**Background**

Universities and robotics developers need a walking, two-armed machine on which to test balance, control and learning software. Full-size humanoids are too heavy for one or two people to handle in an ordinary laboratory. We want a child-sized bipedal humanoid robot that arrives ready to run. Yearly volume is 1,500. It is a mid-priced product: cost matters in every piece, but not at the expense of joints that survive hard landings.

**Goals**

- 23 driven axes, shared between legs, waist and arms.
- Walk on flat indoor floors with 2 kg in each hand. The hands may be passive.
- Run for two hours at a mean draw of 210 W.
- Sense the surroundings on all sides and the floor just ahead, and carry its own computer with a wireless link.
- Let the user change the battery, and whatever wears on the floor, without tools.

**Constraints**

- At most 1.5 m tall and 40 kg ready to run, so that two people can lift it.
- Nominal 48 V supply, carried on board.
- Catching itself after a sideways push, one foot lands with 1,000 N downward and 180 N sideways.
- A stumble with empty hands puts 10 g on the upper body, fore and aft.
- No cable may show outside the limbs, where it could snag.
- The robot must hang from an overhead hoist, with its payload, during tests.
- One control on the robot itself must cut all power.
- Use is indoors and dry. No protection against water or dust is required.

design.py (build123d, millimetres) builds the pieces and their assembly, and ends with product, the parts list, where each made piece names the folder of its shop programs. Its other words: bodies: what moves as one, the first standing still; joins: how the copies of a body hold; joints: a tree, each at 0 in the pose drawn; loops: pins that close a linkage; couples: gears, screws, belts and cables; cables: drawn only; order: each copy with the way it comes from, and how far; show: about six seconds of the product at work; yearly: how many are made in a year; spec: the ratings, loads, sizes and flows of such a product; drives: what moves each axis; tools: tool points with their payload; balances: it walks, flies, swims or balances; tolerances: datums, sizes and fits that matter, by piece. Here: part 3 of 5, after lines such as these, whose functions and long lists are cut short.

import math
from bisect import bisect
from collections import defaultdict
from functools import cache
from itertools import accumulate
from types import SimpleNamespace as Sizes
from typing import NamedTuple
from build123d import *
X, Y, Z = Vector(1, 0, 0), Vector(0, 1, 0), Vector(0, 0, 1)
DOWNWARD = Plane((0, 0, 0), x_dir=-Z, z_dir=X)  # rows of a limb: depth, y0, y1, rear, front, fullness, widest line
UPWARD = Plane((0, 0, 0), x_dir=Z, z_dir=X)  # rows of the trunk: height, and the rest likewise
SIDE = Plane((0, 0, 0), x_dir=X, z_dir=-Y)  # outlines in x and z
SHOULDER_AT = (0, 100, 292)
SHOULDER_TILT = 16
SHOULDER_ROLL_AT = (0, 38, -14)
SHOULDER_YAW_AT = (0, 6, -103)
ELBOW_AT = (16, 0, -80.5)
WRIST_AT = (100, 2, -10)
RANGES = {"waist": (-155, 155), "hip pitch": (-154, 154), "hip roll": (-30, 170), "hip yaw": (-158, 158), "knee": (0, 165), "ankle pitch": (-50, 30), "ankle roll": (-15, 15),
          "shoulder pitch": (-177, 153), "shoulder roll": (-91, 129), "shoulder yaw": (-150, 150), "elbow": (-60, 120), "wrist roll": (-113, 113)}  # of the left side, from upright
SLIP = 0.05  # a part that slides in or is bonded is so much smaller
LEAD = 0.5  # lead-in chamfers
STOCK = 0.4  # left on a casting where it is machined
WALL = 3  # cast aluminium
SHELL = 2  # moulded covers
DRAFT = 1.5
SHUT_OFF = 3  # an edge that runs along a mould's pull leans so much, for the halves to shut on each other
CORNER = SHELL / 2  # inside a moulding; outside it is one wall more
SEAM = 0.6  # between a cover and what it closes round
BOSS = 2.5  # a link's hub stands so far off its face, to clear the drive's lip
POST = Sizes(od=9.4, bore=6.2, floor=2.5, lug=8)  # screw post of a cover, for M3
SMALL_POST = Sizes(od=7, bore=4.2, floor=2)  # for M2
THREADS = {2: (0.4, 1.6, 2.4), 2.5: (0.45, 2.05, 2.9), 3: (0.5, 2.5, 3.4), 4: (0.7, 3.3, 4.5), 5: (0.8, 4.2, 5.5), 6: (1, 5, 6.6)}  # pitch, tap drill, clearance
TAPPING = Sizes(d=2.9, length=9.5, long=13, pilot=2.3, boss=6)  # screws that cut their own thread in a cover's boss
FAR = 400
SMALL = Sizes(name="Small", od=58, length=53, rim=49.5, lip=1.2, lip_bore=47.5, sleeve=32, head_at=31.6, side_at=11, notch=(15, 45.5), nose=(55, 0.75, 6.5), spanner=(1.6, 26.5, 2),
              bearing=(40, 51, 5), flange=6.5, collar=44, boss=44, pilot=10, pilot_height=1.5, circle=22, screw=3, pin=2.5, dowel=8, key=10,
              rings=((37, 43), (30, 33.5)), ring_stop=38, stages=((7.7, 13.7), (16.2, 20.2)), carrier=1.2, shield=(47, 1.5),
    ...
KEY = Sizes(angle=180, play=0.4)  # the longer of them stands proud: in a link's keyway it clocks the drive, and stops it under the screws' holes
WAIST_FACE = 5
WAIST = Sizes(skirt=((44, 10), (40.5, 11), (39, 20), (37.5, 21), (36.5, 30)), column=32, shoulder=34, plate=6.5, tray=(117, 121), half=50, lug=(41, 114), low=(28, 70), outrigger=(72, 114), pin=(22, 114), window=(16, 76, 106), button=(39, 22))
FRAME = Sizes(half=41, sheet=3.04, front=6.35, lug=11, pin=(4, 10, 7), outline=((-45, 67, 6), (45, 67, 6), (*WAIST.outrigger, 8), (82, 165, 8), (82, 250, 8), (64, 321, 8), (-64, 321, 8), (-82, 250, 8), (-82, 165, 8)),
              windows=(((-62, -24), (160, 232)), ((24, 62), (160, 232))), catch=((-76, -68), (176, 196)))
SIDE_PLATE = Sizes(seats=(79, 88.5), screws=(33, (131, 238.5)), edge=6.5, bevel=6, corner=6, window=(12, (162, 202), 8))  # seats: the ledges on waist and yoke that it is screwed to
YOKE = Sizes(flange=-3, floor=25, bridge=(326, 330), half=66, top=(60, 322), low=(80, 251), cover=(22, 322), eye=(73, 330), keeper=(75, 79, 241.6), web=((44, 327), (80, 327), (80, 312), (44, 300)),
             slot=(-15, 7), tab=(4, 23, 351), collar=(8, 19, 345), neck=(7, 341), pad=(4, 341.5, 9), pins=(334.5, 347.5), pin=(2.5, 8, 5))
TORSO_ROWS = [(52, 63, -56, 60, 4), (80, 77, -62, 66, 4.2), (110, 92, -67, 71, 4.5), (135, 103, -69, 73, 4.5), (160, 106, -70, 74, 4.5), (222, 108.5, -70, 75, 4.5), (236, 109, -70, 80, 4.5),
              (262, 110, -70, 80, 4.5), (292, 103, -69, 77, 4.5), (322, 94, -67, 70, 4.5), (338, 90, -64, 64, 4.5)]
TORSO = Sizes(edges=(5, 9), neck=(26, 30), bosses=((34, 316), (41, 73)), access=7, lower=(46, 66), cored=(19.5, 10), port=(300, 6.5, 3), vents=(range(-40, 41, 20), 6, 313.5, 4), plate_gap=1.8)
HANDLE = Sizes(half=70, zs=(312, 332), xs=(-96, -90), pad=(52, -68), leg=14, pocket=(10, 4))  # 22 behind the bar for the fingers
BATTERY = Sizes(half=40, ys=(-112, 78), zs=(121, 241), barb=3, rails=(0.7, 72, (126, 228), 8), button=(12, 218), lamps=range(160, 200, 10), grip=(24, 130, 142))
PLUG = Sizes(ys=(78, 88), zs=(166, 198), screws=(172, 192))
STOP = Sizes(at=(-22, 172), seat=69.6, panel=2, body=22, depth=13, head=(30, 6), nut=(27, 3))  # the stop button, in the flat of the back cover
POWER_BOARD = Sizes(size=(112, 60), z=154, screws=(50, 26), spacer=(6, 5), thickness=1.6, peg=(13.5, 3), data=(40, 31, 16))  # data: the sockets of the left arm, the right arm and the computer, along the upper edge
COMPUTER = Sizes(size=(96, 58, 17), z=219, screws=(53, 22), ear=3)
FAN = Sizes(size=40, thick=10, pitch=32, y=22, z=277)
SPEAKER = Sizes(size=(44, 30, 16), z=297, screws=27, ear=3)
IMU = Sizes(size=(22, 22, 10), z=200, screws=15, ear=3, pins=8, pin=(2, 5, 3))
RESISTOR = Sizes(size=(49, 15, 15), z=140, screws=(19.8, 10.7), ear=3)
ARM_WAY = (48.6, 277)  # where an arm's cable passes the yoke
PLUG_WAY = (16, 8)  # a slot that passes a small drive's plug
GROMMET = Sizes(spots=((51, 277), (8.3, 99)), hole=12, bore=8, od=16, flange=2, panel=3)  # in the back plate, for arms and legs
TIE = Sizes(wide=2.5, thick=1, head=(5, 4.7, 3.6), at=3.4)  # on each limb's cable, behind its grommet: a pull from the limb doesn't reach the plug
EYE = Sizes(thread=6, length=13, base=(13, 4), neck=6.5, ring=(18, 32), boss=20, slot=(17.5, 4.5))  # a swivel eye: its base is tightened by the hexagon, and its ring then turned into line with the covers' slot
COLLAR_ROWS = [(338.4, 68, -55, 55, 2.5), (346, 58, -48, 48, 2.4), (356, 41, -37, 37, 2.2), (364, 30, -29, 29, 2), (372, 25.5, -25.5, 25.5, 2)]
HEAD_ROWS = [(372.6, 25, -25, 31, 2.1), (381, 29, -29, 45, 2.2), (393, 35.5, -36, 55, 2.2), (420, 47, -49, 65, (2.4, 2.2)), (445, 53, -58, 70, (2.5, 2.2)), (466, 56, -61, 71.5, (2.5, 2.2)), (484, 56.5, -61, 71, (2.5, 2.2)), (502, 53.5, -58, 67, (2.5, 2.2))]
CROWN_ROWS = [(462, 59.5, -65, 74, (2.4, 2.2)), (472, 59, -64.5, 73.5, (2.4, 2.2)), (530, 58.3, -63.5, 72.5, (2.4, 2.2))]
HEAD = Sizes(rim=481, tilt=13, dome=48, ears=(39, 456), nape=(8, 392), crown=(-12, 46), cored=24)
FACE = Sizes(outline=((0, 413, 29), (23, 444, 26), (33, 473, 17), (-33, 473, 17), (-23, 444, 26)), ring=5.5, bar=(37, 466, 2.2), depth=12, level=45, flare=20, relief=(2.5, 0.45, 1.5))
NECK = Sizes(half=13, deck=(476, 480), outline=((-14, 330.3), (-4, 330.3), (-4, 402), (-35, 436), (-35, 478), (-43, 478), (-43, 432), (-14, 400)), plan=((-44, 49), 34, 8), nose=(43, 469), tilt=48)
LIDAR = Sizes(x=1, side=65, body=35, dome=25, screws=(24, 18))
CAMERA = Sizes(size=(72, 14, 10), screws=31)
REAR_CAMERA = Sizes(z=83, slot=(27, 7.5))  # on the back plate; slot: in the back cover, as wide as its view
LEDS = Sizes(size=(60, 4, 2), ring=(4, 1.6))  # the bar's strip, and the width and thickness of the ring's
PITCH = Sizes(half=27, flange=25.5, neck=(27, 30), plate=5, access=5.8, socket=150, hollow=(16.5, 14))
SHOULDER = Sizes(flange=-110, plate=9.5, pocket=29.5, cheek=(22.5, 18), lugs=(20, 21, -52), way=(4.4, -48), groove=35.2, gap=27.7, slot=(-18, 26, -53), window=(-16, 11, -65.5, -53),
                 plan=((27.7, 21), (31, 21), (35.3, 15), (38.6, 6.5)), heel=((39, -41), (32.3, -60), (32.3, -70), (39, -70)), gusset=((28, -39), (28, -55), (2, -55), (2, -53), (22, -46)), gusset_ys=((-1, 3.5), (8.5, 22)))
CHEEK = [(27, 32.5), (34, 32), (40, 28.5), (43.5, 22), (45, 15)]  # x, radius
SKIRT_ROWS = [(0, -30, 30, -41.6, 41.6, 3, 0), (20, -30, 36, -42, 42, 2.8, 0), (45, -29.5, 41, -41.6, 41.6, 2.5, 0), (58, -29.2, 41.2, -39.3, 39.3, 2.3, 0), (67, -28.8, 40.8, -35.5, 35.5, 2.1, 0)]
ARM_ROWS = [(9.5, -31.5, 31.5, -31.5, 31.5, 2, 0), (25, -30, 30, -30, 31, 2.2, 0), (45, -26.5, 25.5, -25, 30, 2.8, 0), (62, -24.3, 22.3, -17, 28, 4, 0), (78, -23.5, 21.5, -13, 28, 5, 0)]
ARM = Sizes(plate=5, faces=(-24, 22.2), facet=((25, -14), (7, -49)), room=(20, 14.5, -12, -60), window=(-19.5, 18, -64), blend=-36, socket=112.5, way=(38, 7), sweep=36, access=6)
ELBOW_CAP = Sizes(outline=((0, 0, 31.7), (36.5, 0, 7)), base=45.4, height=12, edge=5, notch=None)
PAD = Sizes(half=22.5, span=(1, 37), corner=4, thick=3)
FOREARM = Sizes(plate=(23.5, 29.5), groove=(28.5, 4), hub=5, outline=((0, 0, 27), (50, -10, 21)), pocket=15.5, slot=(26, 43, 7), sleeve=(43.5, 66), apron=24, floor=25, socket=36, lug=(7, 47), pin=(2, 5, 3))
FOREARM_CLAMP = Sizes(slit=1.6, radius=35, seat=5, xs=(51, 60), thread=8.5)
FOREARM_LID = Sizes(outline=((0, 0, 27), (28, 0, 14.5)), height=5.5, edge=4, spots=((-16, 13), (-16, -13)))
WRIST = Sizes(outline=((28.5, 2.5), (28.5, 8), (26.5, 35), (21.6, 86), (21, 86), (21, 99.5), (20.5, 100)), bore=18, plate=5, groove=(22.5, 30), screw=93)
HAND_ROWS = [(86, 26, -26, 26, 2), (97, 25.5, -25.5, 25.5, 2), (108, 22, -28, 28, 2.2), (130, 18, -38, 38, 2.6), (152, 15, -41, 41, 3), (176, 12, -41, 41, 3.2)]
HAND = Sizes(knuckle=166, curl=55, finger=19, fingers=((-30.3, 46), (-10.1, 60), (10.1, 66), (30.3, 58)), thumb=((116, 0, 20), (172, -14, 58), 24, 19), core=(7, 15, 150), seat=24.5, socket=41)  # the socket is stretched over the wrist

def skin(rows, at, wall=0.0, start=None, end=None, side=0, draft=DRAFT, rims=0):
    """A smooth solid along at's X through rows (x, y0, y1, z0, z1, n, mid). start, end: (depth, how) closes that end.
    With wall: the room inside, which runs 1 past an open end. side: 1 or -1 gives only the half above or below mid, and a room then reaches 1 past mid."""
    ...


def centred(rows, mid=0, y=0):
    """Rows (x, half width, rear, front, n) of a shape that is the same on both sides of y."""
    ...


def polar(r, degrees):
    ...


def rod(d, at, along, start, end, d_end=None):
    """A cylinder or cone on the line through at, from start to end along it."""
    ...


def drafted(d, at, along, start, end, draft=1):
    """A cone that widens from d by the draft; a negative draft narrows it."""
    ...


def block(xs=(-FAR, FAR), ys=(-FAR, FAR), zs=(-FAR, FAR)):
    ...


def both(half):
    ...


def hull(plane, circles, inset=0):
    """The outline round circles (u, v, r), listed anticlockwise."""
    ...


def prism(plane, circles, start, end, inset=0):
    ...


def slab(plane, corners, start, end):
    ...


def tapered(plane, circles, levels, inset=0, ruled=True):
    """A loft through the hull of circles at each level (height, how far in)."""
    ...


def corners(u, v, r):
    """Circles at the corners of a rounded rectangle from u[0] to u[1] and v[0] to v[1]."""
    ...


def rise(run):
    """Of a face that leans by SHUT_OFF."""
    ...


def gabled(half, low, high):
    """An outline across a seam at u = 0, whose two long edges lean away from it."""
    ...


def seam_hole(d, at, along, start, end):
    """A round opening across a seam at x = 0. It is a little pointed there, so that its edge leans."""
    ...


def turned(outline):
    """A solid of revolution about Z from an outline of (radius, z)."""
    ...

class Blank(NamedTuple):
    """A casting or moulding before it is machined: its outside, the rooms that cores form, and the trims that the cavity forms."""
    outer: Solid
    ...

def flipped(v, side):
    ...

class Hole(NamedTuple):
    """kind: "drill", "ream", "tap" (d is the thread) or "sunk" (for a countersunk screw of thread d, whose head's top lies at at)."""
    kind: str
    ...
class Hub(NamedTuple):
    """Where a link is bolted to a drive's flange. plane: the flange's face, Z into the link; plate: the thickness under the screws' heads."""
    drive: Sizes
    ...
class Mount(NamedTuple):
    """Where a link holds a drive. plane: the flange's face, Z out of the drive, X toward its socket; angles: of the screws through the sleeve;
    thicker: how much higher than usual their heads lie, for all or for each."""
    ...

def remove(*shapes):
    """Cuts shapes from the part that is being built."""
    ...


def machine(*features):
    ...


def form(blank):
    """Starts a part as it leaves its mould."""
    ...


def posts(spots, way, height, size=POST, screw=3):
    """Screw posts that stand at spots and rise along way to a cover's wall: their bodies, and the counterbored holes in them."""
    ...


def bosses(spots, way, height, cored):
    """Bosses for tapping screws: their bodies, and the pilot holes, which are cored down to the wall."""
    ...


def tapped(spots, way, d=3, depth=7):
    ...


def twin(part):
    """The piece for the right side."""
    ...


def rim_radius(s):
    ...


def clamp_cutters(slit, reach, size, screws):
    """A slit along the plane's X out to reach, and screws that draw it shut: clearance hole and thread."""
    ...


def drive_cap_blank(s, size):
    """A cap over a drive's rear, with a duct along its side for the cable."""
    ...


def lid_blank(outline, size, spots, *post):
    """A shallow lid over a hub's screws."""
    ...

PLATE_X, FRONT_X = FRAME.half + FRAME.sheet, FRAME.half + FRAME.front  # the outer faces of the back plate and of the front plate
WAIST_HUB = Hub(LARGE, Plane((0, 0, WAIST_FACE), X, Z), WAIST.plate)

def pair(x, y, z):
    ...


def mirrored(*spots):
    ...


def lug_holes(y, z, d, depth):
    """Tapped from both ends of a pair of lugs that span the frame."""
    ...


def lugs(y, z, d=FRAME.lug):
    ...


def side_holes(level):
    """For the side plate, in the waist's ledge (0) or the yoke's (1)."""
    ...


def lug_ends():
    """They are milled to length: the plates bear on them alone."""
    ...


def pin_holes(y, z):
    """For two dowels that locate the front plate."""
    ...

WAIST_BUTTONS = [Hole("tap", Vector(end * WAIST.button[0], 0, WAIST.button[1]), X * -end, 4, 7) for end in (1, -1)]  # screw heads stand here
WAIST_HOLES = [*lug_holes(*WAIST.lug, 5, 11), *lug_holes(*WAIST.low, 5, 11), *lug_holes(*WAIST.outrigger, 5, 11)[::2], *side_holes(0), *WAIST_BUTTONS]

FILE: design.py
@cache
def waist_blank():
    """Its two rows of lugs, tied by walls, clamp the foot of both frame plates against bending."""
    foot, bore, (rim, step, *_, top) = WAIST_FACE + BOSS, WAIST.column - WALL, WAIST.skirt
    (left, right), lug = mirrored(WAIST.low), mirrored(WAIST.lug)[1]
    with BuildPart() as outer:
        add(turned([(0, foot), (rim[0], foot), *WAIST.skirt, (WAIST.column, WAIST.shoulder), (WAIST.column, WAIST.tray[0]), (0, WAIST.tray[0])]))
        add(block(both(FRAME.half - LEAD), (-WAIST.half, SIDE_PLATE.seats[1]), WAIST.tray))
        add(block(both(FRAME.half - LEAD), SIDE_PLATE.seats, (WAIST.tray[0], SIDE_PLATE.screws[1][0] + SIDE_PLATE.edge)))  # the side plate's ledge, with a third lug under it
        chamfer(outer.edges().filter_by(Axis.X).group_by(Axis.Y)[-1].sort_by(Axis.Z)[0], SIDE_PLATE.bevel)  # clear of the covers
        add([*lugs(*WAIST.lug), *lugs(*WAIST.low), lugs(*WAIST.outrigger)[0], *(lug & block((0, FAR)) for lug in lugs(*WAIST.pin, POST.lug + 1))])
        add([prism(Plane.YZ, [(*at, WALL / 2) for at in wall], *both(FRAME.half - LEAD)) for wall in ((left, WAIST.outrigger), (right, lug))])
        add(slab(Plane.YZ, [right, left, WAIST.outrigger, lug], *both(WALL / 2)))
        add([rod(POST.lug + 1, hole.at, hole.along, 0, 10) for hole in WAIST_BUTTONS])
        add(WAIST_HUB.cast())
    groove = turned([(WAIST.column, 0), (step[0] - WALL, 0), (step[0] - WALL, step[1]), (top[0] - WALL, top[1] - WALL), (WAIST.column, top[1] - WALL)]) - block(ys=both(POST.lug / 2))
    window = prism(Plane.YZ, [(0, z, WAIST.window[0] / 2) for z in (WAIST.window[1], WAIST.window[2] - WAIST.window[0] / 2)], -FAR / 8, 0)
    return Blank(outer.part, {"bore": rod(2 * bore, (0, 0), Z, WAIST_FACE + WAIST.plate, FAR / 2), "groove": groove, "window": window})


def make_waist():
    with BuildPart() as waist:
        form(waist_blank())
        remove(*lug_ends())
        machine(WAIST_HUB, *WAIST_HOLES, *pin_holes(*WAIST.pin))
    return waist.part


def shoulder_frame(side):
    return Pos(flipped(SHOULDER_AT, side)) * Rot(side * SHOULDER_TILT, 0, 0)


SHOULDER_PLANE = Plane(shoulder_frame(1))
SHOULDER_MOUNT = Mount(SMALL, Plane(SHOULDER_PLANE.from_local_coords((0, YOKE.flange, 0)), -X, SHOULDER_PLANE.y_dir), (45, 135, 225, 315))
YOKE_BORES = [SHOULDER_MOUNT.bore(SMALL.lip, -SMALL.length).on(side) for side in (1, -1)]
EYE_SPOTS = pair(0, *YOKE.eye)
COLLAR_POSTS = pair(*YOKE.collar)
NECK_PINS = [Vector(-YOKE.tab[0], 0, z) for z in YOKE.pins]
YOKE_HOLES = [*SHOULDER_MOUNT.holes(), *SHOULDER_MOUNT.on(-1).holes(), *lug_holes(*YOKE.top, 5, 11), *lug_holes(*YOKE.low, 5, 11), *side_holes(1), *tapped(pair(-FRAME.half, *YOKE.cover), X, 3, 8),
              *tapped(EYE_SPOTS, -Z, EYE.thread, EYE.length + 6), *tapped(COLLAR_POSTS, -X, 3, 2 * YOKE.collar[0] + 1), *tapped(pair(-YOKE.tab[0], *YOKE.neck), X, 4, 2 * YOKE.tab[0] + 1.5),
              *(Hole("ream", at, X, YOKE.pin[0] - 0.02, 2 * YOKE.tab[0] + 1) for at in NECK_PINS)]


def neck_pad(start, end, inset=0):
    half, z, radius = YOKE.pad
    return prism(Plane.YZ, [(y, z, radius) for y in both(half)], start - YOKE.tab[0], end - YOKE.tab[0], inset)


@cache
def yoke_blank():
    at, axis, half = SHOULDER_MOUNT.plane.origin, SHOULDER_MOUNT.plane.z_dir, FRAME.half - LEAD
    with BuildPart() as outer:
        add(rod(2 * SMALL.sleeve, at, axis, -SMALL.length - WALL, SMALL.lip))
        add(slab(Plane.YZ, YOKE.web, *both(WALL / 2 + LEAD)))
        add(rod(EYE.boss, EYE_SPOTS[0], -Z, 0, 22))
        add(block(both(half), YOKE.keeper[:2], (YOKE.keeper[2], YOKE.low[1])))  # it holds the battery down
        mirror(about=Plane.XZ)
        add(block(both(half), both(YOKE.half), YOKE.bridge))
        add(block(both(half), SIDE_PLATE.seats, (SIDE_PLATE.screws[1][1] - SIDE_PLATE.edge, YOKE.low[1] + WALL)))  # the side plate's ledge
        add([*lugs(*YOKE.top), *lugs(*YOKE.low), *lugs(*YOKE.cover, POST.lug + 1)])
        for (y, z), d in ((YOKE.top, FRAME.lug), (YOKE.cover, POST.lug + 1)):  # the lugs hang from the bridge
            add([block(both(half), (u - d / 2, u + d / 2), (z, YOKE.bridge[0])) for u in both(y)])
        add(block((LEAD - YOKE.tab[0], YOKE.tab[0]), both(YOKE.tab[1] - 3), (YOKE.bridge[0], YOKE.tab[2])))
        add(neck_pad(-STOCK, 1))
        add([rod(POST.lug, at, -X, 0, 2 * at.X) for at in COLLAR_POSTS])
        remove(block((-FAR, YOKE.slot[0]), both(YOKE.slot[1]), (YOKE.cover[1], FAR)))  # for the head's cables
    seat = YOKE_BORES[0].cast() + rod(2 * YOKE.floor, at, axis, -SMALL.length - WALL, 0) + SHOULDER_MOUNT.keyway(SMALL.lip + 1)
    long, wide = PLUG_WAY
    way = prism(Plane((0, *ARM_WAY), SHOULDER_PLANE.z_dir, -X), corners(both(long / 2), both(wide / 2), 1.5), 0, FAR / 8)
    return Blank(outer.part, {"left": seat, "right": seat.mirror(Plane.XZ), "left way": way, "right way": way.mirror(Plane.XZ)})


def make_yoke():
    with BuildPart() as yoke:
        form(yoke_blank())
        remove(*lug_ends(), neck_pad(-1, 0, -LEAD))
        machine(*YOKE_BORES, *YOKE_HOLES, *pin_holes(*YOKE.cover))
    return yoke.part


def spread(y, z, at):
    """Four spots (y, z) about the height at."""
    return [(u, at + v) for u in both(y) for v in both(z)]


FAN_SPOTS = [(y + u, v) for y in both(FAN.y) for u, v in spread(FAN.pitch / 2, FAN.pitch / 2, FAN.z) if (u * y > 0) == (v > FAN.z)]
PLUG_SPOTS = [(sum(PLUG.ys) / 2, z) for z in PLUG.screws]
BOARD_SPOTS, COMPUTER_SPOTS = spread(*POWER_BOARD.screws, POWER_BOARD.z), spread(*COMPUTER.screws, COMPUTER.z)
SPEAKER_SPOTS, IMU_SPOTS = mirrored((SPEAKER.screws, SPEAKER.z)), mirrored((IMU.screws, IMU.z))
IMU_PINS = [(0, IMU.z + v) for v in both(IMU.pins)]
RESISTOR_EARS = [(end * RESISTOR.screws[0], end * RESISTOR.screws[1]) for end in (1, -1)]
RESISTOR_SPOTS = [(y, RESISTOR.z + v) for y, v in RESISTOR_EARS]
WAIST_SPOTS = [*mirrored(WAIST.lug, WAIST.low), WAIST.outrigger]
PLATE_PINS = [Hole("ream", Vector(FRAME.front, *at), -X, d, FRAME.front + 1) for spots, d in ((mirrored(WAIST.pin, YOKE.cover), FRAME.pin[0] + 0.03), (IMU_PINS, IMU.pin[0] - 0.02)) for at in spots]


def plate_pattern(front):
    """A frame plate's windows (as circles to go round), its plain holes (y, z, d), and the spots that are tapped M3."""
    holes = [(*at, THREADS[5][2]) for at in WAIST_SPOTS + mirrored(YOKE.top, YOKE.low)] + [(*at, THREADS[3][2]) for at in PLUG_SPOTS]
    catch = corners(*FRAME.catch, 1)
    if front:
        return [catch, *(corners(*window, 8) for window in FRAME.windows)], holes + [(*at, THREADS[3][2]) for at in mirrored(*TORSO.bosses)], SPEAKER_SPOTS + IMU_SPOTS + RESISTOR_SPOTS
    holes += [(*at, THREADS[3][2]) for at in mirrored(YOKE.cover)] + [(*at, GROMMET.hole) for at in mirrored(*GROMMET.spots)] + [(y, FAN.z, FAN.size - 3) for y in both(FAN.y)]
    holes += [(*at, TORSO.access) for at in mirrored(*TORSO.bosses)]  # a driver reaches the chest cover's screws through these
    holes += [(y, REAR_CAMERA.z, 2) for y in both(CAMERA.screws)]  # tapped M2, for the rear camera
    return [catch, corners(both(36), (POWER_BOARD.z - 18, COMPUTER.z + 18), 8)], holes, BOARD_SPOTS + COMPUTER_SPOTS + FAN_SPOTS + mirrored(TORSO.lower)


def frame_plate(front):
    """It lies on Y and Z, from x = 0 to its thickness."""
    (windows, holes, taps), thick = plate_pattern(front), FRAME.front if front else FRAME.sheet
    with BuildPart() as plate:
        add(prism(Plane.YZ, FRAME.outline, 0, thick))
        remove(*(prism(Plane.YZ, window, -1, thick + 1) for window in windows))
        remove(*(rod(d, (0, y, z), X, -1, thick + 1) for y, z, d in holes + [(*at, 3) for at in taps]))
    return plate.part


def make_front_plate():
    """The thick one: it braces the frame beside the battery's hatch, where no side plate can stand. Dowels in it line up waist, yoke and inertial sensor."""
    with BuildPart() as plate:
        add(frame_plate(True))
        machine(*PLATE_PINS)
    return plate.part


def make_back_plate():
    return frame_plate(False)


SIDE_PLANE = Plane((0, SIDE_PLATE.seats[1], 0), -X, Y)
SIDE_SPOTS = [(x, z) for x in both(SIDE_PLATE.screws[0]) for z in SIDE_PLATE.screws[1]]


def make_side_plate():
    """The frame's shear web, across from the battery's hatch: it ties yoke to waist fore and aft. The pack's leads pass its window."""
    (low, high), (half, zs, radius) = SIDE_PLATE.screws[1], SIDE_PLATE.window
    with BuildPart() as plate:
        with BuildSketch():
            with Locations((0, (low + high) / 2)):
                RectangleRounded(2 * (FRAME.half - LEAD), high - low + 2 * SIDE_PLATE.edge, SIDE_PLATE.corner)
            with Locations((0, sum(zs) / 2)):
                RectangleRounded(2 * half, zs[1] - zs[0], radius, mode=Mode.SUBTRACT)
            with Locations(SIDE_SPOTS):
                Circle(THREADS[5][2] / 2, mode=Mode.SUBTRACT)
        extrude(amount=FRAME.sheet)
    return plate.part


def make_power_board():
    """A fuse for each limb, the brake chopper, and the fused converter for computer and sensors."""
    with BuildPart() as board:
        with BuildSketch():
            RectangleRounded(*POWER_BOARD.size, 3)
            with Locations(spread(*POWER_BOARD.screws, 0)):
                Circle(1.6, mode=Mode.SUBTRACT)
            with Locations((0, POWER_BOARD.peg[0])):
                Circle(POWER_BOARD.peg[1] / 2, mode=Mode.SUBTRACT)  # for the 12 V socket's peg
        extrude(amount=POWER_BOARD.thickness)
    return board.part

TORSO_SKIN = dict(rows=centred(TORSO_ROWS), at=UPWARD, start=(TORSO.edges[0], "flat"), end=(TORSO.edges[1], "flat"))
CHEST_BOSSES = [at for y, z in TORSO.bosses for at in pair(FRONT_X, y, z)]
BACK_POSTS = [pair(-PLATE_X, *at) for at in (YOKE.cover, TORSO.lower)]


def torso_openings():
    """They lie across the seam between chest and back. The cores form them, so their edges and the cores' ends lean away from the seam"""
    def ended(cut, at, out, half):
        return cut & (Plane(at, X, out) * slab(SIDE, gabled(half + 1, -FAR / 8, 1), *both(FAR / 4)))

    def slot(y, half, wide, radius):
        with BuildPart() as cut:
            with BuildSketch(Plane.XY.offset(top)) as outline:
                Polygon(*gabled(half, y - wide, y + wide), align=None)
                fillet(outline.vertices(), radius)
            extrude(amount=TORSO.edges[1] - 1.5, both=True)
        return ended(cut.part, Z * top, Z, half)

    top, bottom, shoulder, half = TORSO_ROWS[-1][0], TORSO_ROWS[0][0], SHOULDER_MOUNT.plane, BATTERY.half + TORSO.plate_gap
    arm = ended(seam_hole(2 * SMALL.sleeve + 2, shoulder.origin, shoulder.z_dir, -25, 25), shoulder.origin + shoulder.z_dir * 10, shoulder.z_dir, SMALL.sleeve + 1)
    eye, span = slot(YOKE.eye[0], *EYE.slot, 3), (FRAME.outline[3][0], FAR / 3)
    latches = prism(SIDE, corners(both(BATTERY.half + BATTERY.barb + LEAD), FRAME.catch[1], 1), *span)
    hatch = slab(SIDE, gabled(half, BATTERY.zs[0] - SEAM / 2, BATTERY.zs[1] + SEAM / 2), *span) + latches
    return {"waist": ended(seam_hole(2 * WAIST.column + 6, (0, 0), Z, bottom - 8, bottom + 8), Z * bottom, -Z, WAIST.column + 3), "left eye": eye, "right eye": eye.mirror(Plane.XZ),
            "neck": slot(0, *TORSO.neck, 8), "left arm": arm, "right arm": arm.mirror(Plane.XZ),
            "battery": ended(hatch, (0, BATTERY.ys[0], sum(BATTERY.zs) / 2), -Y, half + BATTERY.barb)}


@cache
def chest_cover_blank():
    bodies, pilots = (a + b for a, b in zip(bosses(CHEST_BOSSES[:2], X, 40, TORSO.cored[0]), bosses(CHEST_BOSSES[2:], X, 40, TORSO.cored[1])))
    z, circle, d = TORSO.port
    port = [drafted(d, Vector(0, *polar(circle, a)) + Z * z, X, TORSO_ROWS[-1][3], FAR / 4) for a in range(0, 360, 45)]  # the speaker's
    return Blank(skin(**TORSO_SKIN, side=1), {"inside": skin(**TORSO_SKIN, side=1, wall=SHELL + LEAD) - bodies + pilots, **torso_openings()}, tuple(port))


def make_chest_cover():
    with BuildPart() as cover:
        form(chest_cover_blank())
    return cover.part


@cache
def back_cover_blank():
    bodies, holes = posts(sum(BACK_POSTS, []), -X, 30)
    ys, half, z, wide = TORSO.vents
    vents = [prism(Plane.YZ, [(y + u, z, wide / 2) for u in both(half)], -FAR / 4, TORSO_ROWS[-1][2] + 2) for y in ys]  # the fans' outlet, behind the handle
    legs = [drafted(HANDLE.leg - LEAD, at, -X, PLATE_X, FAR / 4, SHUT_OFF) for at in pair(0, *YOKE.top)]
    slot = prism(Plane.YZ, [(y, REAR_CAMERA.z, REAR_CAMERA.slot[1]) for y in both(REAR_CAMERA.slot[0])], -FAR / 4, -PLATE_X)
    cuts = (STOP.body + 0.4, PLATE_X, FAR / 4), (STOP.head[0] + 1, STOP.seat, FAR / 4), (STOP.nut[0] + 1, PLATE_X, STOP.seat - STOP.panel)
    stop = [rod(d, (0, *STOP.at), -X, start, end) for d, start, end in cuts]  # the stop button's hole, and flat seats for its head and nut
    return Blank(skin(**TORSO_SKIN, side=-1), {"inside": skin(**TORSO_SKIN, side=-1, wall=SHELL + LEAD) - bodies, **torso_openings()}, (*holes, *vents, *legs, slot, *stop))


def make_back_cover():
    with BuildPart() as cover:
        form(back_cover_blank())
    return cover.part


HANDLE_SEAT = HANDLE.xs[0] + HANDLE.pocket[1]
HANDLE_HOLES = [Hole("drill", at, X, THREADS[5][2], -HANDLE_SEAT - PLATE_X + 1) for at in pair(HANDLE_SEAT, *YOKE.top)]


@cache
def handle_blank():
    with BuildPart() as outer:
        add(prism(Plane.YZ, corners(both(HANDLE.half), (HANDLE.zs[0], HANDLE.zs[1] - 5), 4), *HANDLE.xs))
        for side in (1, -1):
            add(prism(Plane.YZ, corners(sorted((side * HANDLE.pad[0], side * HANDLE.half)), HANDLE.zs, 4), HANDLE.xs[0], HANDLE.pad[1]))
        add([rod(HANDLE.leg, at, X, HANDLE.pad[1], -PLATE_X) for at in pair(0, *YOKE.top)])
        remove(*(rod(HANDLE.pocket[0], hole.at, -X, 0, FAR / 8) for hole in HANDLE_HOLES))
    return Blank(outer.part, {})


def make_handle():
    with BuildPart() as handle:
        form(handle_blank())
        machine(*HANDLE_HOLES)
    return handle.part


# ---------------------------------------------------------------- Neck and head


@cache
def collar_blank():
    shape = dict(rows=centred(COLLAR_ROWS), at=UPWARD, side=1, rims=0.7)
    bodies, holes = posts(COLLAR_POSTS, X, 50)
    return Blank(skin(**shape), {"inside": skin(**shape, wall=SHELL - 0.4) - bodies}, tuple(holes))


def make_collar():
    with BuildPart() as collar:
        form(collar_blank())
    return collar.part


NOSE = Plane((NECK.nose[0], 0, NECK.nose[1]), Y, SIDE.from_local_coords(polar(1, -NECK.tilt)))
NAPE_POSTS = pair(NECK.outline[0][0], *HEAD.nape)
CROWN_BOSSES = pair(*HEAD.crown, NECK.deck[1])
LIDAR_SPOTS = [Vector(LIDAR.x + x, y, NECK.deck[1]) for x, y in spread(*LIDAR.screws, 0)]
CAMERA_SPOTS = [NOSE.from_local_coords((y, 0)) for y in both(CAMERA.screws)]
NECK_SPOTS = pair(NECK.outline[0][0], *YOKE.neck)
NECK_HOLES = [*tapped(NAPE_POSTS, X, 3, 11), *tapped(CAMERA_SPOTS, -NOSE.z_dir, 2, 5), *(Hole("drill", at, X, THREADS[4][2], 11) for at in NECK_SPOTS),
              *(Hole("drill", at, -Z, THREADS[3][2], 5) for at in LIDAR_SPOTS + CROWN_BOSSES), *(Hole("ream", at, -X, YOKE.pin[0] + 0.02, 11) for at in NECK_PINS)]
NECK_FOOT = ((NECK.outline[1][0], NECK.outline[1][0] + STOCK), both(NECK.half), (NECK.outline[1][1], YOKE.tab[2]))  # milled off, for a seat on the yoke's pad


@cache
def neck_blank():
    xs, half, radius = NECK.plan
    low, high = (NOSE.from_local_coords((0, v)) for v in both(CAMERA.size[1] / 2 + 1))
    with BuildPart() as outer:
        add([slab(SIDE, NECK.outline, *both(NECK.half)), block(*NECK_FOOT)])
        add(prism(Plane.XY, corners((xs[0], low.X + radius), both(half), radius), *NECK.deck))
        add(prism(Plane.XY, [(at.X, at.Y, POST.lug / 2 + 1) for at in CROWN_BOSSES], *NECK.deck))
        add(slab(SIDE, [(low.X, low.Z), (high.X, high.Z), (high.X, NECK.deck[1]), (low.X, NECK.deck[1])], *both(half)))  # the camera's seat
    return Blank(outer.part, {})


def make_neck():
    with BuildPart() as neck:
        form(neck_blank())
        remove(block(*NECK_FOOT))
        machine(*NECK_HOLES)
    return neck.part


HEAD_RIM = Plane((0, 0, HEAD.rim), SIDE.from_local_coords(polar(1, HEAD.tilt)), SIDE.from_local_coords(polar(1, HEAD.tilt + 90)))
HEAD_SKIN = dict(rows=centred(HEAD_ROWS), at=UPWARD)
HEAD_EARS = pair(0, *HEAD.ears)


def above_rim(lift):
    return HEAD_RIM * block(both(FAR / 4), both(FAR / 4), (lift, FAR / 4))


@cache
def crown_blank():
    shape = dict(rows=centred(CROWN_ROWS), at=UPWARD, end=(HEAD.dome, "dome"), draft=0)
    bodies, pilots = bosses(CROWN_BOSSES, Z, HEAD.dome, HEAD.cored)
    return Blank(skin(**shape) & above_rim(0), {"inside": skin(**shape, wall=SHELL) - bodies + pilots})


def make_crown():
    with BuildPart() as crown:
        form(crown_blank())
    return crown.part


@cache
def nape_blank():
    bodies, holes = posts(NAPE_POSTS + HEAD_EARS, -X, 50)
    return Blank(skin(**HEAD_SKIN, side=-1) - above_rim(-SEAM / 2), {"inside": skin(**HEAD_SKIN, side=-1, wall=SHELL) - bodies - above_rim(-SEAM / 2)}, tuple(holes))


def make_nape():
    with BuildPart() as nape:
        form(nape_blank())
    return nape.part


FACE_TOP = max(z + r for _, z, r in FACE.outline)


@cache
def face_skin(wall):
    return skin(**HEAD_SKIN, side=1, wall=wall)


def face_opening(circles, inset, flare):
    """It widens toward the front, sideways by flare so that its edge meets the curved wall squarely."""
    def outline(x):
        spread_by, draft = ((x - FACE.level) * math.tan(math.radians(a)) for a in (flare, DRAFT))
        return hull(Plane.YZ.offset(x), [(y and y + math.copysign(1, y) * spread_by, z, r) for y, z, r in circles], inset - draft)

    return Solid.make_loft([outline(FACE.depth), outline(FAR / 4)], True)


def face_window(inset):
    return face_opening(FACE.outline, inset, FACE.flare)


def relieved(opening, top):
    """A pane's opening, with a shallow pocket over its upper edge for the scar of the pane's gate"""
    half, deep, radius = FACE.relief
    return opening + face_opening([(y, top + deep - radius, radius) for y in both(half)], 0, 0)


def light_slot(inset=0):
    half, z, radius = FACE.bar
    return face_opening([(y, z, radius - 0.6) for y in both(half - 4)], inset, FACE.flare / 2)


@cache
def face_blank():
    bodies, pilots = bosses(HEAD_EARS, X, TAPPING.length, TAPPING.length)
    ribs = [tapered(Plane.YZ, [(at.Y * 1.05, at.Z, 1), (at.Y * 1.5, at.Z, 1)], [(-SHELL, 0), (FAR / 4, -1)]) for at in HEAD_EARS]
    ends = [drafted(TAPPING.boss + 1, at, X, TAPPING.length - 1, FAR / 4, SHUT_OFF) for at in HEAD_EARS]  # formed through the window
    with BuildPart() as room:
        add(face_skin(SHELL))
        remove(*ribs)
        fillet(room.edges(Select.NEW).filter_by(GeomType.BSPLINE), CORNER)  # the ribs' roots
    return Blank(face_skin(0), {"inside": room.part - bodies + pilots, "top": above_rim(-SEAM / 2)}, (relieved(face_window(0), FACE_TOP), *ends))


def make_face():
    with BuildPart() as face:
        form(face_blank())
    return face.part


@cache
def light_ring_blank():
    return Blank(face_skin(0) & face_window(SLIP), {"inside": face_skin(SHELL)}, (relieved(face_window(FACE.ring), FACE_TOP - FACE.ring),))


def make_light_ring():
    with BuildPart() as ring:
        form(light_ring_blank())
    return ring.part


@cache
def visor_blank():
    return Blank(face_skin(0) & face_window(FACE.ring + SLIP), {"inside": face_skin(SHELL)}, (relieved(light_slot(), FACE.bar[1] + FACE.bar[2] - 0.6),))


def make_visor():
    with BuildPart() as visor:
        form(visor_blank())
    return visor.part


@cache
def light_bar_blank():
    return Blank(face_skin(0) & light_slot(2 * SLIP), {"inside": face_skin(SHELL)})


def make_light_bar():
    with BuildPart() as bar:
        form(light_bar_blank())
    return bar.part


# Bought parts of torso and head; each stands on z = 0 unless it is drawn in place


def make_battery():
    """Drawn in place. Its end follows the torso's side, with button, lamps and a finger recess; rails guide it between the plates, and two sprung latches, 2 deep in the plates, hold it."""
    (ys, zs), (proud, half, levels, high) = FRAME.catch, BATTERY.rails
    with BuildPart() as pack:
        add(block(both(BATTERY.half), BATTERY.ys, BATTERY.zs))
        add(slab(SIDE, gabled(BATTERY.half, *BATTERY.zs), FRAME.outline[3][0], -BATTERY.ys[0]))  # it fills the hatch
        add(skin(**TORSO_SKIN), mode=Mode.INTERSECT)
        for side in (1, -1):
            barb = [(side * (BATTERY.half - 1), ys[0] + 0.1), (side * (BATTERY.half + BATTERY.barb), ys[0] + 0.1), (side * (BATTERY.half - 1), ys[1] + 4)]
            add(slab(Plane.XY, barb, zs[0] + 2, zs[1] - 2))
        add([block(both(BATTERY.half + proud), both(half), (z, z + high)) for z in levels])
        remove(rod(BATTERY.button[0], (0, 0, BATTERY.button[1]), Y, BATTERY.ys[0], -107))
        remove(*(rod(4, (0, 0, z), Y, BATTERY.ys[0], -105) for z in BATTERY.lamps))
        remove(prism(SIDE, corners(both(BATTERY.grip[0]), BATTERY.grip[1:], 4), 92, -BATTERY.ys[0]))
    return pack.part


def make_battery_socket():
    with BuildPart() as socket:
        add(block(both(FRAME.half), PLUG.ys, PLUG.zs))
        remove(*(rod(3, (end * FRAME.half, *at), X, *both(9)) for at in PLUG_SPOTS for end in (1, -1)))
    return socket.part


def make_module(size, spots=(), ear=0, hole=3):
    """A boxed unit with screw ears."""
    with BuildPart() as box:
        with BuildSketch():
            RectangleRounded(*size[:2], min(size[:2]) / 10)
        extrude(amount=size[2])
        for u, v in spots:
            add(prism(Plane.XY, [(u, v, hole + 0.5), (u * 0.7, v, hole + 0.5)], 0, ear))
            remove(rod(THREADS[hole][2], (u, v), Z, 0, size[2]))
    return box.part


def make_computer():
    _, wide, high = COMPUTER.size
    with BuildPart() as computer:
        add(make_module(COMPUTER.size, spread(*COMPUTER.screws, 0), COMPUTER.ear))
        with BuildSketch(Plane.XY.offset(high)):
            with GridLocations(6, 0, 13, 1):
                Rectangle(4, wide)  # between the heat sink's fins
        extrude(amount=-high / 2, mode=Mode.SUBTRACT)
    return computer.part


def make_inertial_sensor():
    with BuildPart() as sensor:
        add(make_module(IMU.size, mirrored((IMU.screws, 0)), IMU.ear))
        d = IMU.pin[0] + 0.02
        remove(rod(d, (0, -IMU.pins), Z, 0, IMU.ear), prism(Plane.XY, [(0, IMU.pins + v, d / 2) for v in both(LEAD)], 0, IMU.ear))  # a hole and a slot for the dowels
    return sensor.part


def make_fan():
    with BuildPart() as fan:
        with BuildSketch():
            RectangleRounded(FAN.size, FAN.size, 3)
            Circle(FAN.size / 2 - 1.5, mode=Mode.SUBTRACT)
            Circle(FAN.size / 4)
            with PolarLocations(FAN.size / 2.8, 7):
                Rectangle(FAN.size / 3.8, 2.5, rotation=20)  # blades
            with GridLocations(FAN.pitch, FAN.pitch, 2, 2):
                Circle(THREADS[3][2] / 2, mode=Mode.SUBTRACT)
        extrude(amount=FAN.thick)
    return fan.part


def make_lidar():
    """It hangs from z = 0, dome down."""
    with BuildPart() as lidar:
        add(prism(Plane.XY, corners(both(LIDAR.side / 2), both(LIDAR.side / 2), 8), -LIDAR.body, 0))
        with Locations((0, 0, -LIDAR.body)):
            Sphere(LIDAR.dome)
        remove(*(rod(3, at, -Z, 0, 7) for at in spread(*LIDAR.screws, 0)))
    return lidar.part


def make_camera():
    with BuildPart() as camera:
        add(make_module(CAMERA.size, [(y, 0) for y in both(CAMERA.screws)], 1, 2))
        remove(*(rod(4.4, (y, 0), Z, CAMERA.size[2] - 4, FAR) for y in both(CAMERA.screws)))
        remove(*(rod(7, (y, 0), Z, CAMERA.size[2] - 1, FAR) for y in (-22, -8, 8, 22)))  # lenses
    return camera.part


def make_stop_button():
    """Its head stands on z = 0, and its threaded body hangs below."""
    with BuildPart() as button:
        add(rod(STOP.body, (0, 0), Z, -STOP.depth, 0))
        add(rod(STOP.head[0], (0, 0), Z, 0, STOP.head[1]))
        fillet(button.edges().group_by(Axis.Z)[-1], 2)
    return button.part


def make_ring_leds():
    """Drawn in place: it follows the light ring's back, all the way round."""
    wide, thick = LEDS.ring
    with BuildPart() as strip:
        add(face_skin(SHELL) & face_window((FACE.ring - wide) / 2))
        remove(face_skin(SHELL + thick), face_window((FACE.ring + wide) / 2))
    return strip.part


def make_grommet():
    with BuildPart() as grommet:
        with Locations((0, 0, GROMMET.flange / 2), (0, 0, -GROMMET.panel - GROMMET.flange / 2)):
            Cylinder(GROMMET.od / 2, GROMMET.flange)
        fillet(grommet.edges(), 0.4 * GROMMET.flange)
        add(rod(GROMMET.hole, (0, 0), -Z, 0, GROMMET.panel))
        remove(rod(GROMMET.bore, (0, 0), -Z, -GROMMET.flange, GROMMET.panel + GROMMET.flange))
        fillet(grommet.edges().filter_by(GeomType.CIRCLE).filter_by(lambda edge: math.isclose(edge.radius, GROMMET.bore / 2)), 0.2 * GROMMET.flange)
    return grommet.part


def make_cable_tie(d):
    long, wide, high = TIE.head
    with BuildPart() as tie:
        add(rod(d + 2 * TIE.thick, (0, 0), Z, *both(TIE.wide / 2)))
        add(block((d / 2, d / 2 + high), both(long / 2), (-TIE.wide / 2, wide - TIE.wide / 2)))
        remove(rod(d, (0, 0), Z, *both(wide)))
    return tie.part


def make_eye_bolt():
    with BuildPart() as bolt:
        with BuildSketch():
            RegularPolygon(EYE.base[0] / 2, 6, major_radius=False)
        extrude(amount=EYE.base[1])
        add(rod(EYE.thread, (0, 0), -Z, 0, EYE.length))
        remove(rod(EYE.neck + SLIP, (0, 0), Z, 1, EYE.base[1]))
    return bolt.part


def make_eye_ring():
    """What holds its neck in the base is not drawn"""
    inner, outer = EYE.ring
    with BuildPart() as ring:
        with Locations((0, 0, EYE.base[1] + outer / 2 + 0.1)):
            Torus((outer + inner) / 4, (outer - inner) / 4, rotation=(90, 0, 0))
        add(rod(EYE.neck, (0, 0), Z, 1, EYE.base[1] + (outer - inner) / 4 + LEAD))
    return ring.part


# ---------------------------------------------------------------- Arms. The right shoulder is the left one turned half round.

BARREL = Vector(SHOULDER_ROLL_AT)
PITCH_HUB = Hub(SMALL, Plane((0, YOKE.flange, 0), Z, Y), PITCH.plate)
BARREL_MOUNT = Mount(SMALL, Plane(BARREL + X * PITCH.flange, (0, *polar(1, PITCH.socket)), X), (90, 135, 225, 270))
PITCH_BORE = BARREL_MOUNT.bore(PITCH.half - PITCH.flange, -PITCH.half - PITCH.flange - LEAD)
PITCH_HOLES = [*BARREL_MOUNT.holes(), *(Hole("drill", Vector(h.at.X, BARREL.Y + SMALL.sleeve, h.at.Z), -Y, PITCH.access, SMALL.sleeve) for h in PITCH_HUB.holes()[1:])]  # for screw and driver


@cache
def pitch_link_blank():
    face, floor = YOKE.flange + BOSS, YOKE.flange + PITCH.plate
    with BuildPart() as outer:
        for y, z, high in ((face, 0, PITCH.neck[1]), (BARREL.Y / 2, BARREL.Z / 2.4, PITCH.neck[1] - 1), (BARREL.Y, BARREL.Z, SMALL.sleeve - 1)):
            with BuildSketch(SIDE.offset(-y)):
                with Locations((0, z)):
                    Ellipse(PITCH.neck[0] - LEAD, high)
        loft()
        add(rod(2 * SMALL.sleeve, BARREL, X, *both(PITCH.half)))
        add(PITCH_HUB.cast())
    room = block((-FAR / 4, PITCH.hollow[0]), (floor, BARREL.Y), both(PITCH.hollow[1]))  # for the screws' heads and the cable
    return Blank(outer.part, {"inside": room + rod(SMALL.od - 2 * STOCK, BARREL, X, -FAR / 4, PITCH.half) + BARREL_MOUNT.keyway(-SMALL.length - 1)})


def make_pitch_link():
    with BuildPart() as link:
        form(pitch_link_blank())
        machine(PITCH_BORE, PITCH_HUB, *PITCH_HOLES)
    return link.part


ARM_Y = SHOULDER_YAW_AT[1]
CHEEK_HUB = Hub(SMALL, Plane((PITCH.flange, 0, 0), Z, X), SHOULDER.plate)
ARM_MOUNT = Mount(SMALL, Plane((0, ARM_Y, SHOULDER.flange), -X, -Z), (45, 135, 225, 315))
SHOULDER_BORE = ARM_MOUNT.bore(SMALL.lip, -SMALL.length - 0.2)
SHOULDER_POSTS = {end: [Vector(end * SHOULDER.lugs[0], ARM_Y + y, SHOULDER.lugs[2]) for y in both(SHOULDER.lugs[1])] for end in (1, -1)}
SHOULDER_HOLES = [*ARM_MOUNT.holes(), *(hole for end, spots in SHOULDER_POSTS.items() for hole in tapped(spots, X * -end, 2, 6))]


@cache
def shoulder_link_blank():
    top, (wide, narrow) = SHOULDER.flange + SMALL.length, SHOULDER.cheek
    plan = [(x, ARM_Y + y) for x, y in SHOULDER.plan] + [(x, ARM_Y - y) for x, y in SHOULDER.plan[::-1]]  # as thick as the cover allows
    cheek = prism(Plane.YZ, [(0, 0, wide), (ARM_Y, top + narrow - 6, narrow)], SHOULDER.gap, plan[3][0]) & slab(Plane.XY, plan, -FAR, 0) + rod(2 * wide + 1, (0, 0), X, 0, FAR)
    with BuildPart() as outer:
        add(rod(2 * SMALL.sleeve, (0, ARM_Y), Z, SHOULDER_BORE.at.Z, top + WALL))
        add(cheek - slab(SIDE, SHOULDER.heel, *both(FAR / 8)))
        add([slab(SIDE, SHOULDER.gusset, -end, -start) for start, end in SHOULDER.gusset_ys])  # one on each side of the cable
        add([rod(SMALL_POST.od - 1, at, -X, 0, 2 * at.X) for at in SHOULDER_POSTS[1]])
        remove(*(rod(SMALL_POST.od + 1.2, at, X * end, 0, 20) for end, spots in SHOULDER_POSTS.items() for at in spots))  # for the covers' posts
        add(CHEEK_HUB.cast(SHOULDER.plate - 1))
    (slot, level), (inner, half, *heights) = SHOULDER.way, SHOULDER.window
    way = block((SHOULDER.gap, FAR / 8), (ARM_Y - slot / 2, ARM_Y + slot / 2), (level - slot / 2, level + 9))
    groove = rod(SMALL.pilot + 4, (0, 0), X, SHOULDER.groove - 2, FAR / 8) + prism(Plane.YZ, [(0, 0, slot / 2), (ARM_Y + 0.4, level + 9, slot / 2)], SHOULDER.groove, FAR / 8)
    pocket = rod(SHOULDER.pocket, (0, 0), X, PITCH.flange + SHOULDER.plate, FAR / 8)
    window = block((-FAR / 8, inner), (ARM_Y - half, ARM_Y + half), heights)  # over the yaw drive's socket
    return Blank(outer.part, {"bore": SHOULDER_BORE.cast() + ARM_MOUNT.keyway(SMALL.lip + 1), "way": way + groove + pocket, "window": window})


def make_shoulder_link():
    with BuildPart() as link:
        form(shoulder_link_blank())
        machine(SHOULDER_BORE, CHEEK_HUB, *SHOULDER_HOLES)
    return link.part


@cache
def shoulder_cover_blank(end):
    def cheek(wall):
        spots = [Vector(end * (x - wall * k / (len(CHEEK) - 1)), r - wall * (1 - k / len(CHEEK))) for k, (x, r) in enumerate(CHEEK)]
        spots[0] -= X * end * bool(wall)
        rest = Wire.make_polygon([spots[-1], (spots[-1].X, 0), (spots[0].X, 0), spots[0]], close=False)
        return Solid.revolve(Face(Wire([Edge.make_spline(spots), *rest.edges()])), 360, Axis.X)

    shape = dict(rows=SKIRT_ROWS, at=DOWNWARD, side=end, rims=0.7)
    bodies, holes = posts(SHOULDER_POSTS[end], X * end, 20, SMALL_POST, 2)
    high, y, low = SHOULDER.slot

    def slot(x):
        """The pitch link swings here. The edges lean"""
        e = rise(SHOULDER.gap - x)
        corners_at = [(FAR / 4, high - e), (FAR / 4, FAR / 4), (-FAR / 4, FAR / 4), (-FAR / 4, low - e), (ARM_Y - y + e, low - e), (ARM_Y - y + e, low + 6 - e), (y + e, low + 6 - e), (y + e, high - e)]
        return Plane.YZ.offset(end * x) * Wire.make_polygon(corners_at)

    swing = Solid.make_loft([slot(-1), slot(SHOULDER.gap)], True)
    return Blank(skin(**shape) + cheek(0), {"inside": skin(**shape, wall=SHELL) + cheek(SHELL) - bodies, "swing": swing - bodies}, tuple(holes))


def make_shoulder_cover():
    with BuildPart() as cover:
        form(shoulder_cover_blank(1))
    return cover.part


def make_shoulder_back():
    with BuildPart() as cover:
        form(shoulder_cover_blank(-1))
    return cover.part


ELBOW = Vector(ELBOW_AT)
ARM_HUB = Hub(SMALL, Plane((0, 0, SHOULDER.flange - SHOULDER_YAW_AT[2]), X, -Z), ARM.plate)
ELBOW_MOUNT = Mount(SMALL, Plane(ELBOW + Y * (ARM.faces[1] - SMALL.lip), SIDE.from_local_coords(polar(1, ARM.socket)), Y), (90, 135))
ELBOW_BORE = ELBOW_MOUNT.bore(SMALL.lip, ARM.faces[0] - ELBOW_MOUNT.plane.origin.Y - 1)
ARM_HOLES = [*ELBOW_MOUNT.holes(), *(Hole("drill", Vector(h.at.X, h.at.Y, ARM.window[2]), Z, ARM.access, ARM.room[3] - ARM.window[2] + 1) for h in ARM_HUB.holes()[3:5])]  # the last two pass a straight driver
ELBOW_CAP_PLANE = Plane(ELBOW_MOUNT.plane.origin - Y * ELBOW_CAP.base, ELBOW_MOUNT.plane.x_dir, -Y)
FACET_TOP, FACET_END = (SIDE.from_local_coords(at) for at in ARM.facet)
FACET = Plane(FACET_TOP, FACET_END - FACET_TOP, (FACET_END - FACET_TOP).cross(Y))  # the forearm folds up to it


def arm_room():
    wide, narrow, top, low = ARM.room
    return slab(Plane.YZ, [(-wide, top), (-narrow, low), (narrow, low), (wide, top)], -FAR / 8, FAR / 8)


@cache
def upper_arm_blank():
    ring, socket = rod(2 * SMALL.sleeve, ELBOW, Y, *ARM.faces), ELBOW + ELBOW_MOUNT.plane.x_dir * ARM.way[0]
    with BuildPart() as outer:
        add(skin(ARM_ROWS, DOWNWARD, draft=0))
        remove(FACET * block((-FAR / 40, FAR / 4), both(FAR / 8), (0, FAR / 8)) & block(zs=(ELBOW.Z + SMALL.sleeve + 0.2, FAR)))
        add(ring)
        add([block((ELBOW.X - SMALL.sleeve, 0), ys, (ELBOW.Z, ARM.blend)) for ys in zip(ARM.faces, ARM.window)])  # the hoops beside the window thicken toward the arm
        add(ARM_HUB.cast(ARM.plate - 1))
    behind = skin(ARM_ROWS, DOWNWARD, wall=WALL + LEAD, draft=0) + block((0, FAR))
    folded = SIDE.from_local_coords(polar(FAR / 8, -RANGES["elbow"][0]))
    outer_side = prism(SIDE, [(ELBOW.X, ELBOW.Z, ARM.sweep), (ELBOW.X + folded.X, ELBOW.Z + folded.Z, ARM.sweep - 8)], -FAR / 4, -ARM.faces[1]) + rod(SMALL.od - 2 * STOCK, ELBOW, Y, ARM.faces[0], FAR / 8)
    inner_side = prism(ELBOW_CAP_PLANE, ELBOW_CAP.outline, ELBOW_CAP_PLANE.origin.Y - ARM.faces[0], FAR / 4, -SEAM) + rod(ARM.way[1], socket, -Y, 12, FAR / 8)
    return Blank(outer.part, {"outer side": outer_side, "keyway": ELBOW_MOUNT.keyway(SMALL.lip + 1), "inner side": inner_side, "front": arm_room() & behind,
                              "window": block((-FAR / 8, ELBOW.X), ARM.window[:2], (-FAR / 2, ARM.window[2]))})


def make_left_upper_arm():
    with BuildPart() as arm:
        form(upper_arm_blank())
        machine(ELBOW_BORE, ARM_HUB, *ARM_HOLES)
    return arm.part


def make_right_upper_arm():
    return twin(make_left_upper_arm())


def make_arm_pad():
    """It shuts the upper arm's window, and takes the knock of the folding forearm."""
    with BuildPart() as pad:
        add(prism(Plane.XY, corners(PAD.span, both(PAD.half), PAD.corner), 0, PAD.thick))
    return pad.part


@cache
def elbow_cap_blank():
    return drive_cap_blank(SMALL, ELBOW_CAP)


def make_elbow_cap():
    with BuildPart() as cap:
        form(elbow_cap_blank())
    return cap.part


WRIST_AXIS = Vector(0, *WRIST_AT[1:])
FOREARM_HUB = Hub(SMALL, Plane((0, ELBOW_MOUNT.plane.origin.Y, 0), -X, Y), FOREARM.hub)
WRIST_MOUNT = Mount(SMALL, Plane(WRIST_AT, (0, *polar(1, FOREARM.socket)), X), ())
FOREARM_BORE = WRIST_MOUNT.bore(FOREARM.sleeve[1] - WRIST_AT[0], -SMALL.length)
FOREARM_SLIT = Plane(WRIST_AXIS, -Z, -Y)
FOREARM_SCREWS = [FOREARM_SLIT.from_local_coords((FOREARM_CLAMP.radius, 0, FOREARM_CLAMP.seat)) + X * x for x in FOREARM_CLAMP.xs]
FOREARM_LID_PLANE = Plane((0, FOREARM.plate[1], 0), X, Y)
FOREARM_PIN = WRIST_MOUNT.plane.from_local_coords((*polar(rim_radius(SMALL), KEY.angle), -SMALL.length))  # in the seat's floor: it clocks the drive by a slot of its cover
FOREARM_HOLES = [*tapped(map(FOREARM_LID_PLANE.from_local_coords, FOREARM_LID.spots), -Y, 2, 5), Hole("ream", FOREARM_PIN, -X, FOREARM.pin[0] - 0.02, FOREARM.pin[2] + 1)]


@cache
def forearm_blank():
    inner, outer_face = FOREARM.plate
    start, end, wide = FOREARM.slot
    with BuildPart() as outer:
        add(prism(SIDE, FOREARM.outline, -outer_face, -inner) & block((-FAR, FOREARM.sleeve[1] - 1)))
        add(rod(2 * SMALL.sleeve, WRIST_AXIS, X, FOREARM.apron, FOREARM.sleeve[1]) - block((0, FOREARM.sleeve[0]), zs=(WRIST_AXIS.Z, FAR)) - rod(2 * SMALL.sleeve + 2, (0, 0), Y, -FAR, inner)
            - block((0, FOREARM.sleeve[0]), (outer_face, FAR)))  # its apron hides the gap under the elbow
        add(prism(Plane.YZ, corners((WRIST_AXIS.Y - FOREARM_CLAMP.seat, WRIST_AXIS.Y + FOREARM.lug[0]), (WRIST_AXIS.Z - FOREARM_CLAMP.radius - 4, WRIST_AXIS.Z), 1), FOREARM.lug[1], FOREARM.sleeve[1] - 1.5))  # the clamp's lug
        add(FOREARM_HUB.cast())
        remove(rod(2 * FOREARM.pocket, (0, 0), Y, FOREARM_HUB.plane.origin.Y + FOREARM.hub, FAR), prism(SIDE, [(start + wide / 2, 0, wide / 2), (end - wide / 2, 0, wide / 2)], -FAR, 0))
        remove(block((0, start + wide / 2), (FOREARM.groove[0], FAR), both(FOREARM.groove[1] / 2)))  # for the cable
    return Blank(outer.part, {"bore": FOREARM_BORE.cast() + rod(2 * FOREARM.floor, WRIST_AXIS, X, FOREARM.sleeve[0], FOREARM.sleeve[1]) + rod(2 * FOREARM.floor - 8, WRIST_AXIS, X, FOREARM.apron - 1, FOREARM.sleeve[1])})


def make_left_forearm():
    with BuildPart() as forearm:
        form(forearm_blank())
        machine(FOREARM_BORE, FOREARM_HUB, *FOREARM_HOLES)
        remove(*clamp_cutters(FOREARM_SLIT.shift_origin(WRIST_AXIS + X * FOREARM.sleeve[1]), FOREARM_CLAMP.radius + 5, FOREARM_CLAMP, FOREARM_SCREWS))
    return forearm.part


def make_right_forearm():
    return twin(make_left_forearm())


@cache
def forearm_lid_blank():
    return lid_blank(FOREARM_LID.outline, FOREARM_LID, FOREARM_LID.spots, SMALL_POST, 2)


def make_forearm_lid():
    with BuildPart() as lid:
        form(forearm_lid_blank())
    return lid.part


WRIST_HUB = Hub(SMALL, Plane((0, 0, 0), Z, X), WRIST.plate)
WRIST_HOLES = [Hole("tap", Vector(WRIST.screw, side * WRIST.outline[-2][0], 0), Y * -side, 3, 4.5) for side in (1, -1)]

@cache
def wrist_blank():
    inner, depth = WRIST.groove
    with BuildPart() as outer:
        add(WRIST_HUB.plane * turned([(0, BOSS), *WRIST.outline, (0, WRIST.outline[-1][1])]))
        add(WRIST_HUB.cast())
    groove = turned([(inner, -1), (WRIST.outline[0][0] - WALL, -1), (WRIST.outline[1][0] - WALL, WRIST.outline[1][1]), (inner + 1.2, depth), (inner, depth)])
    return Blank(outer.part, {"bore": rod(2 * WRIST.bore, (0, 0), X, WRIST.plate, FAR / 2), "groove": WRIST_HUB.plane * groove})


def make_wrist():
    with BuildPart() as wrist:
        form(wrist_blank())
        machine(WRIST_HUB, *WRIST_HOLES)
    return wrist.part


def finger(z, curl):
    """Straight out of the palm, then curled inward."""
    r, centre = HAND.finger / 2, Vector(HAND.knuckle, -HAND.curl, z)
    tip, mid = (centre + Vector(polar(HAND.curl, 90 - a)) for a in (curl, curl / 2))
    start, way = Vector(HAND.knuckle, 0, z), Vector(polar(1, -curl))
    path = Wire([Edge.make_line(start - X * 2 * r, start), Edge.make_three_point_arc(start, mid, tip)])
    return Solid.sweep(Face(Wire.make_circle(r, Plane(start - X * 2 * r, Z, X))), path) + Solid.make_sphere(r, Plane(tip, Z, way), 0, 90)


@cache
def hand_blank():
    root, tip, thick, thin = Vector(HAND.thumb[0]), Vector(HAND.thumb[1]), *HAND.thumb[2:]
    way, end = (tip - root).normalized(), WRIST.outline[-1][1]
    with BuildPart() as outer:
        add(skin([(x, low, high, -half, half, n, 0) for x, half, low, high, n in HAND_ROWS], Plane((0, 0, 0), X, -Y), end=(10, "y"), draft=1))
        add([finger(*at) for at in HAND.fingers])
        add(rod(thick, root, way, 0, (tip - root).length, thin) + Solid.make_sphere(thin / 2, Plane(tip, z_dir=way), 0, 90))
    wide, high, depth = HAND.core
    socket = rod(HAND.socket, (0, 0), X, 0, end) + tapered(Plane.YZ, [(0, z, wide) for z in both(high - wide)], [(end - 1, 0), (depth, 2)])
    seats = [rod(THREADS[3][2], hole.at, hole.along, -FAR / 8, 1) + rod(POST.bore + 1, hole.at, hole.along, -FAR / 8, abs(hole.at.Y) - HAND.seat) for hole in WRIST_HOLES]
    return Blank(outer.part, {"socket": socket}, tuple(seats))


def make_left_hand():
    with BuildPart() as hand:
        form(hand_blank())
    return hand.part


def make_right_hand():
    return twin(make_left_hand())


# ---------------------------------------------------------------- Where every copy lies, what moves with it, and the order in which it is fitted

PLACES, BODIES = defaultdict(list), defaultdict(list)
JOINS, JOINTS, LOOPS, COUPLES, DRIVES, CABLES, TOOLS = [], [], [], [], [], [], []
SCREWS = {"Cap screw": "ISO4762", "Button screw": "ISO7380", "Countersunk screw": "ISO10642", "Tapping screw": "TAPPING"}
SIDES = {"left": 1, "right": -1}
